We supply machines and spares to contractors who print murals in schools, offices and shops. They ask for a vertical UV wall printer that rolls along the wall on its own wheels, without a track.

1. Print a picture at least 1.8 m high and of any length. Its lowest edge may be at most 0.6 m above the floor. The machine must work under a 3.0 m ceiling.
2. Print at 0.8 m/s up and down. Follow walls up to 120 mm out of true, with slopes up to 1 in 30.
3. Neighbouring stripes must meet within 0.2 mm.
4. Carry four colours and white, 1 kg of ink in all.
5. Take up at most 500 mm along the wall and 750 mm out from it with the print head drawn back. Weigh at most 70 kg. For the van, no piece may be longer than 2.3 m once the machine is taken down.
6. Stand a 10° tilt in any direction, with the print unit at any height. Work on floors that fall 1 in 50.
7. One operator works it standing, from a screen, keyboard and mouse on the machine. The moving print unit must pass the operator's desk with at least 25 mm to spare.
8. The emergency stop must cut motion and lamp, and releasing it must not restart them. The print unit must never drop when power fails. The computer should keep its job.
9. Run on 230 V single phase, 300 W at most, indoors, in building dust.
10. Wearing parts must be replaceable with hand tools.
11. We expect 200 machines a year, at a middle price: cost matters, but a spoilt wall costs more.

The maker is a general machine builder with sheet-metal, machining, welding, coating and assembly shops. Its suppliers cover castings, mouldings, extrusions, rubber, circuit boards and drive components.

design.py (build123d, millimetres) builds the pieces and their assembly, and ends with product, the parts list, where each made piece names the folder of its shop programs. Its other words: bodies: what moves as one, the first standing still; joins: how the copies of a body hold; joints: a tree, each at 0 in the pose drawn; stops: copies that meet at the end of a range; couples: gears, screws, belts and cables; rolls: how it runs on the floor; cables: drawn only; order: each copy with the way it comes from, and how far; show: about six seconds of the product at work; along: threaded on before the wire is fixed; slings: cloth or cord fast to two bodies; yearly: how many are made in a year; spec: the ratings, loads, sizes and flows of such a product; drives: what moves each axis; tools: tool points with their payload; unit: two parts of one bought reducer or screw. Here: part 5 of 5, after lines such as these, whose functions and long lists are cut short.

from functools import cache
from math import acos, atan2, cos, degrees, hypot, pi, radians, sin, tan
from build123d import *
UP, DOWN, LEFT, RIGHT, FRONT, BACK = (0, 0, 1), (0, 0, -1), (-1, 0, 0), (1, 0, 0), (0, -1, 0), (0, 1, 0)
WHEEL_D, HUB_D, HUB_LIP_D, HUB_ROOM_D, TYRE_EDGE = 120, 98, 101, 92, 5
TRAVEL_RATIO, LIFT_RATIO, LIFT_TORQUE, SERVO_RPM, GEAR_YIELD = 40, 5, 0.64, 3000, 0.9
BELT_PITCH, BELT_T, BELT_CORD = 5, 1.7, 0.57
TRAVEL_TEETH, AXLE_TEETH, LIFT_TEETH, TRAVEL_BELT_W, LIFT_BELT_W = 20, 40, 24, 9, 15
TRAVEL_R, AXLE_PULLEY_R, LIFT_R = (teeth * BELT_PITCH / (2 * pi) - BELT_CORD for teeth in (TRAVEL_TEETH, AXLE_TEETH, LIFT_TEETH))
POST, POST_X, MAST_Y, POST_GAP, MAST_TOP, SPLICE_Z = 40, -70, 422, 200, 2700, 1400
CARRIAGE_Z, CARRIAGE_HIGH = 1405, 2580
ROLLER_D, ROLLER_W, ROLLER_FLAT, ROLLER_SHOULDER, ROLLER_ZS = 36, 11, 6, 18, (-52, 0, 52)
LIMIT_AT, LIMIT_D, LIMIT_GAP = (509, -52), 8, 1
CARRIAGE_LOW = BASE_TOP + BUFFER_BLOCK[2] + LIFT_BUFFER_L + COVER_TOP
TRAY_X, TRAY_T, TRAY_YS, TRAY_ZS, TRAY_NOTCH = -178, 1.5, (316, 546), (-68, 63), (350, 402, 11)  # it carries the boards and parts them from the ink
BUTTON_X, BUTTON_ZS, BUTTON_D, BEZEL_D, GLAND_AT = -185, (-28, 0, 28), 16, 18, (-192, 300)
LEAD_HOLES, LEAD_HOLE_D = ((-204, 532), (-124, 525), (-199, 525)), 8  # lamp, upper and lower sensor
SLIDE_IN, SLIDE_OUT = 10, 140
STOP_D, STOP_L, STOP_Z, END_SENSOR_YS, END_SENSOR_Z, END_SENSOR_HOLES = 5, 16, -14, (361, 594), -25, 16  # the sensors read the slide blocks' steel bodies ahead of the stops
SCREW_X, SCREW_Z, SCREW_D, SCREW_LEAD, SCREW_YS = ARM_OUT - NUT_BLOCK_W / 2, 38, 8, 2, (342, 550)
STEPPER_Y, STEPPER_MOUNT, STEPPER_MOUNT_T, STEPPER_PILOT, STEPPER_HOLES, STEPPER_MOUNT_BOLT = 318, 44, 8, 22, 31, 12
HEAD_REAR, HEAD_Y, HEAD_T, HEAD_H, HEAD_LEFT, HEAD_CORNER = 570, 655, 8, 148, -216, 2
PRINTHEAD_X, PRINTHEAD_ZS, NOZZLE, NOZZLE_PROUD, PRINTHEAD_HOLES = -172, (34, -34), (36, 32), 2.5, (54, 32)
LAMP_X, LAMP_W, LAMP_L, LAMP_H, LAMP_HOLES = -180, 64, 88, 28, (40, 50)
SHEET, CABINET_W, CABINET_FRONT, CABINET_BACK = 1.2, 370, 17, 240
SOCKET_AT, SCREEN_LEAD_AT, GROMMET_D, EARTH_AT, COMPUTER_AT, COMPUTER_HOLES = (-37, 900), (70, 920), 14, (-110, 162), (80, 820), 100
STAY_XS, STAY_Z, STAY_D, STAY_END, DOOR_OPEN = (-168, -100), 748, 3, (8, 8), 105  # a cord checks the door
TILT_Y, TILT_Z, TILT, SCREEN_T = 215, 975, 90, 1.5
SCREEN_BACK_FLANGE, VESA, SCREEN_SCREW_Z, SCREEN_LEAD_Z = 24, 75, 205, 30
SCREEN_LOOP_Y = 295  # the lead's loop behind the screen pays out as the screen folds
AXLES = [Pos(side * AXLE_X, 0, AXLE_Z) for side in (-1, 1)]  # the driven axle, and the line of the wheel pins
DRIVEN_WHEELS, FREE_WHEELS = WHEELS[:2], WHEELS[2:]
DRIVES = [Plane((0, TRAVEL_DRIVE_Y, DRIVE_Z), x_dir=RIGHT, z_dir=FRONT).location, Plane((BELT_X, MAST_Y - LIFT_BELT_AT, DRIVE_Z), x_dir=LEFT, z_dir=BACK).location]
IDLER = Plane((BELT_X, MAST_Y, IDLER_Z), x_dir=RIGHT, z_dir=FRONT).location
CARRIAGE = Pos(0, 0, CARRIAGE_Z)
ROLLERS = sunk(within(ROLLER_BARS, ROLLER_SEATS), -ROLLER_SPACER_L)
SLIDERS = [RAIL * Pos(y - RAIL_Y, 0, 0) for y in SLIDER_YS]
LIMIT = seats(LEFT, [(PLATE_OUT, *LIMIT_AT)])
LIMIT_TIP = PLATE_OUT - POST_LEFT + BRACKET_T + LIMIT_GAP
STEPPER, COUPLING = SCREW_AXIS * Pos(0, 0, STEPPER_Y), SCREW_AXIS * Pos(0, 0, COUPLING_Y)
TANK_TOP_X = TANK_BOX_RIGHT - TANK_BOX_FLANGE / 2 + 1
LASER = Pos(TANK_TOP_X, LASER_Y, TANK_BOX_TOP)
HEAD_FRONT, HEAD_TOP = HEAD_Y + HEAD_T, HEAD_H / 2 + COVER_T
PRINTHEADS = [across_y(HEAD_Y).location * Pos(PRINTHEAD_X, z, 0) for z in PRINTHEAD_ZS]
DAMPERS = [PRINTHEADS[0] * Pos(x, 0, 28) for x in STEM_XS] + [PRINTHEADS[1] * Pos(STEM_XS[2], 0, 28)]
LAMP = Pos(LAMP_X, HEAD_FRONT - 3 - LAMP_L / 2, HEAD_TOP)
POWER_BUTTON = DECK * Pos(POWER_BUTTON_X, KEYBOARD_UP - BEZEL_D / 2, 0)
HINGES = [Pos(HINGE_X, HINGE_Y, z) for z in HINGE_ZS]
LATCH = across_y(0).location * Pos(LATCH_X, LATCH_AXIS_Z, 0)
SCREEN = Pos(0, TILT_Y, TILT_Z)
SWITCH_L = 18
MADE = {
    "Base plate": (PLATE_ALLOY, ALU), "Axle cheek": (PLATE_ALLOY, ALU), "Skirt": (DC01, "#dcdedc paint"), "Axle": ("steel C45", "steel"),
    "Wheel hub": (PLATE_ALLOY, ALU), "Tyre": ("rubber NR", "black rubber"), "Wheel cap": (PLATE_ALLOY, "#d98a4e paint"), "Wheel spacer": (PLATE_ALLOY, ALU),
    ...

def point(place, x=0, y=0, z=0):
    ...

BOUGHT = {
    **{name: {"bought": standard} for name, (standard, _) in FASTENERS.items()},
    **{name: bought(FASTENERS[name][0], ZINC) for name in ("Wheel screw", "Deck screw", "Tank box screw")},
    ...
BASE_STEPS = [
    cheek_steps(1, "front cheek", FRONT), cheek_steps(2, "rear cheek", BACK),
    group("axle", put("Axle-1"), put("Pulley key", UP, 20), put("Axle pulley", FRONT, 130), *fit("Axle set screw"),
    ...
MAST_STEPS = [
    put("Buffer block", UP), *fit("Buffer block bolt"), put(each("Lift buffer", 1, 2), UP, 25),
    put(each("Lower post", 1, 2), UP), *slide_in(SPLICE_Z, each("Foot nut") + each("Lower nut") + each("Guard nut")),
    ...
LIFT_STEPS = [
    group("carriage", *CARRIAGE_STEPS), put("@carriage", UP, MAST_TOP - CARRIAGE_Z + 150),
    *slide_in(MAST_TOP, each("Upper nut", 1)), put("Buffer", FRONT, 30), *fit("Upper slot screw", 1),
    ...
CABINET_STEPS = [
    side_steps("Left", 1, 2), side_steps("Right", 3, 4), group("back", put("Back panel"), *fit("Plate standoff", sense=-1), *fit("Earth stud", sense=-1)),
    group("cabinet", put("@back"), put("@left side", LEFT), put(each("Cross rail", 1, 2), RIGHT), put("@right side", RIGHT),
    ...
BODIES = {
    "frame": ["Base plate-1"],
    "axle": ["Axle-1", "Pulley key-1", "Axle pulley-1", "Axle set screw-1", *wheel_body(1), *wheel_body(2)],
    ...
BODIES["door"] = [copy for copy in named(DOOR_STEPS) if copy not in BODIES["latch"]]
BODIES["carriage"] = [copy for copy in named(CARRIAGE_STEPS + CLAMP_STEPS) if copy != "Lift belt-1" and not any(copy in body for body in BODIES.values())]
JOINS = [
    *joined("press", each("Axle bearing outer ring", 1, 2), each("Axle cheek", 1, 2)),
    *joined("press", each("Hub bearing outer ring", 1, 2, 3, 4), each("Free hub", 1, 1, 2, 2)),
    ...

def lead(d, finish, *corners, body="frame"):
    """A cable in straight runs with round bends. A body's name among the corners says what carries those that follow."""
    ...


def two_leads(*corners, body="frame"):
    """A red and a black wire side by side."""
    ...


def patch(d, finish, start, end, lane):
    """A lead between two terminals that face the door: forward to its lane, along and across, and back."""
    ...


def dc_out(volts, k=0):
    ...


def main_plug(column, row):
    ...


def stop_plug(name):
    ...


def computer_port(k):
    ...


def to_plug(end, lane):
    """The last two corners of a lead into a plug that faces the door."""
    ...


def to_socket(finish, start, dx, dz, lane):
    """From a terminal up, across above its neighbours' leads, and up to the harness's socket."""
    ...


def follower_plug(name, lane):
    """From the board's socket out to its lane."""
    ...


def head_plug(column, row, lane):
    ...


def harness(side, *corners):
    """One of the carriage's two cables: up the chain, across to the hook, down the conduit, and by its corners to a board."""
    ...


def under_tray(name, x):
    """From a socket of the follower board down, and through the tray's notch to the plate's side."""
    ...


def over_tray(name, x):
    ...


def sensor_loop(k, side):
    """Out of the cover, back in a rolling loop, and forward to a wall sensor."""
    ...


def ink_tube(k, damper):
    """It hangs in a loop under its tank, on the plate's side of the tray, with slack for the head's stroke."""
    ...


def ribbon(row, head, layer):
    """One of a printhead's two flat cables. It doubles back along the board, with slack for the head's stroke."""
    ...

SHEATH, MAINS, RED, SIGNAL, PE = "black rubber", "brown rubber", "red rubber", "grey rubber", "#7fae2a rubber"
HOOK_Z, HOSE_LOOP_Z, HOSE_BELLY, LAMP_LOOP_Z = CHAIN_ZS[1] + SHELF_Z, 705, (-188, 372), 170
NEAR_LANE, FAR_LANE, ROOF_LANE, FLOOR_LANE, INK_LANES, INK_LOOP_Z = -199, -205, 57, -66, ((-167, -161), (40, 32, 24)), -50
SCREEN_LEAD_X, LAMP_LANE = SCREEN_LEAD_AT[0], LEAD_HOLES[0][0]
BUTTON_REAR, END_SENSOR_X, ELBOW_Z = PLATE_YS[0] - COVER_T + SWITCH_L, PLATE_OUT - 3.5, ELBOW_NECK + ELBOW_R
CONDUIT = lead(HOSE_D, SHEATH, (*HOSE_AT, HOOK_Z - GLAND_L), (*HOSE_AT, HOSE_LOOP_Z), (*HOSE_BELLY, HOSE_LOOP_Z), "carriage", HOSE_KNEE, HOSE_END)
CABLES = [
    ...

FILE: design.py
    lead(3, SIGNAL, point(POWER_BUTTON, z=-SWITCH_L), point(POWER_BUTTON, z=-45), *to_plug(computer_port(2), 130)),
    to_socket(RED, dc_out(42), -4.5, -2, 172), to_socket(RED, stop_plug("carriage"), 4.5, -2, 178),
    patch(4, SIGNAL, (SOCKET_AT[0], CABINET_BACK - 12, SOCKET_AT[1] + 4.5), main_plug(0, 1), 190),
    lead(6, SHEATH, (SCREEN_LEAD_X, 215, COMPUTER_AT[1] + 63), (SCREEN_LEAD_X, 215, SCREEN_LEAD_AT[1]), (SCREEN_LEAD_X, SCREEN_LOOP_Y, SCREEN_LEAD_AT[1]),
         "screen", (SCREEN_LEAD_X, SCREEN_LOOP_Y, TILT_Z + SCREEN_LEAD_Z), (SCREEN_LEAD_X, TILT_Y - 3.3, TILT_Z + SCREEN_LEAD_Z)),
    CONDUIT, harness(-1, (FAR_LANE, TRAY_YS[0] + 6, follower_plug("harness", 0)[0][2]), *reversed(follower_plug("harness", FAR_LANE))),
    harness(1, (FAR_LANE - 3, TRAY_YS[0], -14), (FAR_LANE - 3, head_plug(1, 1, 0)[0][1], -14), *reversed(head_plug(1, 1, FAR_LANE - 3))),
    *[lead(*route, body="carriage") for route in (
        (4, SHEATH, *follower_plug("stepper", FAR_LANE + 3), (FAR_LANE + 3, STEPPER_Y - 20, SCREW_Z), (SCREW_X - 21, STEPPER_Y - 20, SCREW_Z)),
        (3, SHEATH, *under_tray("near end", END_SENSOR_X), (END_SENSOR_X, follower_plug("near end", 0)[0][1], END_SENSOR_Z - 6)),
        (3, SHEATH, *under_tray("far end", END_SENSOR_X), (END_SENSOR_X, END_SENSOR_YS[1] - 10, FLOOR_LANE), (END_SENSOR_X, END_SENSOR_YS[1] - 10, END_SENSOR_Z - 6)),
        (3, SHEATH, *under_tray("limit", -145), (-145, *LIMIT_AT), point(LIMIT[0], z=LIMIT_TIP + 30)),
        *[(2, SIGNAL, *[(x, y, z + dz / 10) for x, y, z in follower_plug("buttons", NEAR_LANE)], (NEAR_LANE, BUTTON_REAR + 20, dz), (BUTTON_X, BUTTON_REAR + 20, dz),
           (BUTTON_X, BUTTON_REAR, dz)) for dz in BUTTON_ZS],
        (3, SHEATH, *over_tray("upper sensor", LEAD_HOLES[1][0]), *sensor_loop(0, 1)),
        (3, SHEATH, *follower_plug("lower sensor", NEAR_LANE), (NEAR_LANE, follower_plug("lower sensor", 0)[0][1], -ROOF_LANE), *sensor_loop(1, -1)))],
    *two_leads(*over_tray("laser", TANK_TOP_X), point(LASER, z=-6), body="carriage"),
    *two_leads(*follower_plug("lamp", LAMP_LANE), (LAMP_LANE, follower_plug("lamp", 0)[0][1], ROOF_LANE - 5), (*LEAD_HOLES[0], ROOF_LANE - 5), (*LEAD_HOLES[0], LAMP_LOOP_Z),
               "head", (LAMP_LANE, HEAD_REAR - 10, LAMP_LOOP_Z), (LAMP_LANE, HEAD_REAR - 10, HEAD_TOP + LAMP_H / 2), point(LAMP, LAMP_LANE - LAMP_X, -LAMP_L / 2, LAMP_H / 2), body="carriage"),
    # The upper head takes four colours and the lower one white; its three spare stems are capped
    # There is no pump: a syringe on a nozzle cap primes and clears a head, the caps shut the parked heads, and the white is stirred by hand
    *[ink_tube(k, DAMPERS[damper]) for k, damper in enumerate((0, 2, 1, 3, 4))],
    *[ribbon(row, head, layer) for row, head in zip((1, -1), PRINTHEADS) for layer in (-1, 1)],
]


def hinge(name, on, at, axis=BACK, moves=None, **more):
    return {"name": name, "type": "hinge", "on": on, "moves": moves or name, "at": list(at), "axis": list(axis), **more}


TRAVEL_GEARING, LIFT_RADIUS = TRAVEL_RATIO * AXLE_TEETH / TRAVEL_TEETH, (LIFT_R + BELT_CORD) / 1000
LIFT_FORCE = LIFT_TORQUE * LIFT_RATIO * GEAR_YIELD / LIFT_RADIUS
# With the carriage at the top, the wheels lift at 1.2 m/s2 (4.5 N m), and 4 J turn the machine over. The gearing gives 236 mm/s at most, which is 1.7 J.
# The travel driver ramps at 0.3 m/s2, so that the tyres don't slip, and its current limit is set to these torques at the axle, rated and peak.
TRAVEL_TORQUES = (3.5, 4)
LIFT_RANGE = [CARRIAGE_LOW - CARRIAGE_Z, CARRIAGE_HIGH - CARRIAGE_Z]
STEP = round(degrees(2 * NOZZLE[0] / WHEEL_D))  # the wheels' turn for one stripe

product = {
    "name": "Vertical UV wall printer",
    "yearly": 200,
    "pieces": {**{name: {"folder": name.lower().replace(" ", "_"), "material": material, "finish": finish} for name, (material, finish) in MADE.items()}, **BOUGHT},
    "bodies": BODIES,
    "joins": JOINS,
    "joints": [
        hinge("travel", "frame", point(AXLES[0]), moves="axle"), hinge("front wheel", "frame", point(FREE_WHEELS[0])), hinge("rear wheel", "frame", point(FREE_WHEELS[1])),
        hinge("travel pulley", "frame", point(DRIVES[0])), hinge("travel rotor", "frame", point(DRIVES[0])),
        {"name": "lift", "type": "slide", "on": "frame", "moves": "carriage", "at": [POST_X, MAST_Y, CARRIAGE_Z], "axis": list(UP), "range": LIFT_RANGE},
        hinge("lift pulley", "frame", point(DRIVES[1])), hinge("lift rotor", "frame", point(DRIVES[1])), hinge("idler", "frame", point(IDLER)),
        *[hinge(f"roller {k}", "carriage", point(CARRIAGE * place), RIGHT) for k, place in enumerate(ROLLERS, 1)],
        {"name": "head slide", "type": "slide", "on": "carriage", "moves": "head", "at": point(CARRIAGE * SLIDERS[0]), "axis": list(BACK), "range": [-SLIDE_IN, SLIDE_OUT]},
        hinge("lead screw", "carriage", point(CARRIAGE * COUPLING)),
        hinge("door", "frame", point(HINGES[0]), UP, range=[0, DOOR_OPEN], after={"latch": 90}),  # the deck's lip keeps it on its upright pins
        hinge("latch", "door", point(LATCH), range=[0, 90], holds_by=["Latch lever-1", "Latch body-1"]),
        hinge("screen", "frame", point(SCREEN), RIGHT, range=[0, TILT], holds_by=["Right hinge leaf-1", "Right hinge base-1"]),
    ],
    "stops": [
        {"joint": "lift", "at": LIFT_RANGE[0], "between": ["Carriage cover-1", "Lift buffer-1"]},
        {"joint": "lift", "at": LIFT_RANGE[1], "between": ["Carriage cover-1", "Lift buffer-3"]},
        {"joint": "head slide", "at": -SLIDE_IN, "between": ["Slide block-1", "Stop pin-1"]}, {"joint": "head slide", "at": SLIDE_OUT, "between": ["Slide block-2", "Stop pin-2"]},
        {"joint": "latch", "at": 90, "between": ["Latch lever-1", "Latch body-1"]},
        {"joint": "screen", "at": TILT, "between": ["Leaf screw-3", "Right hinge base-1"]},
    ],
    "slings": [["Door stay-1", "frame", "door"]],
    "couples": [
        {"follows": "travel pulley", "drive": "travel", "between": ["Travel pulley-1", "Axle pulley-1"], "belt": "Travel belt-1"},
        {"follows": "travel rotor", "drive": "travel pulley", "ratio": TRAVEL_RATIO, "between": ["Travel gearbox input-1", "Travel gearbox output-1"], "unit": True},
        {"follows": "lift pulley", "drive": "lift", "ratio": 360 / (LIFT_TEETH * BELT_PITCH), "between": ["Lift pulley-1", "Belt clamp-1"], "belt": "Lift belt-1"},
        {"follows": "idler", "drive": "lift pulley", "between": ["Idler-1", "Lift pulley-1"], "belt": "Lift belt-1"},
        {"follows": "lift rotor", "drive": "lift pulley", "ratio": LIFT_RATIO, "between": ["Lift gearbox input-1", "Lift gearbox output-1"], "unit": True},
        *[{"follows": f"roller {k}", "drive": "lift", "between": [f"Roller-{k}", f"{'Upper' if z > SPLICE_Z - CARRIAGE_Z else 'Lower'} post-{1 + (k > 3)}"], "friction": True}
          for k, z in enumerate(ROLLER_ZS * 2, 1)],
        {"follows": "lead screw", "drive": "head slide", "ratio": -360 / SCREW_LEAD, "between": ["Lead screw-1", "Lead nut-1"]},
    ],
    "rolls": {"along": list(RIGHT), "wheels": [["travel", "Tyre-1"], ["travel", "Tyre-2"], ["front wheel", "Tyre-3"], ["rear wheel", "Tyre-4"]], "driven_by": "travel"},
    "drives": [
        {"joint": "travel", "by": ["Travel servo-1", "Travel servo rotor-1"], "rated": TRAVEL_TORQUES[0], "peak": TRAVEL_TORQUES[1], "speed": 6 * SERVO_RPM / TRAVEL_GEARING},
        {"joint": "lift", "by": ["Lift servo-1", "Lift servo rotor-1"], "rated": int(LIFT_FORCE), "peak": int(3 * LIFT_FORCE), "speed": 800, "brake": True},
        {"joint": "head slide", "by": ["Stepper-1", "Stepper rotor-1"], "rated": 200, "peak": 300, "speed": 30},
    ],
    # The only payload is the ink, which rides in the tanks and not at the nozzles
    "tools": [{"on": "Printhead-1", "at": point(CARRIAGE * PRINTHEADS[0], z=-HEAD_T - NOZZLE_PROUD), "payload_kg": 1}],
    "cables": CABLES,
    "order": BASE_STEPS + MAST_STEPS + LIFT_STEPS + CABINET_STEPS,
    "show": [{"move": {"head slide": 20}, "seconds": 0.7}, {"light": True, "seconds": 0.2},
             {"move": {"lift": 600, "head slide": 35}, "seconds": 0.9}, {"move": {"travel": STEP}, "seconds": 0.7},
             {"move": {"lift": -600, "head slide": 55}, "seconds": 1.6}, {"move": {"travel": 2 * STEP}, "seconds": 0.7},
             {"move": {"lift": 0, "head slide": 0, "travel": 9 * STEP}, "seconds": 1.9}],
    "spec": {"grams": 55000,
             "size": [None, None, MAST_TOP], "volts": 230, "watts": 300},
}
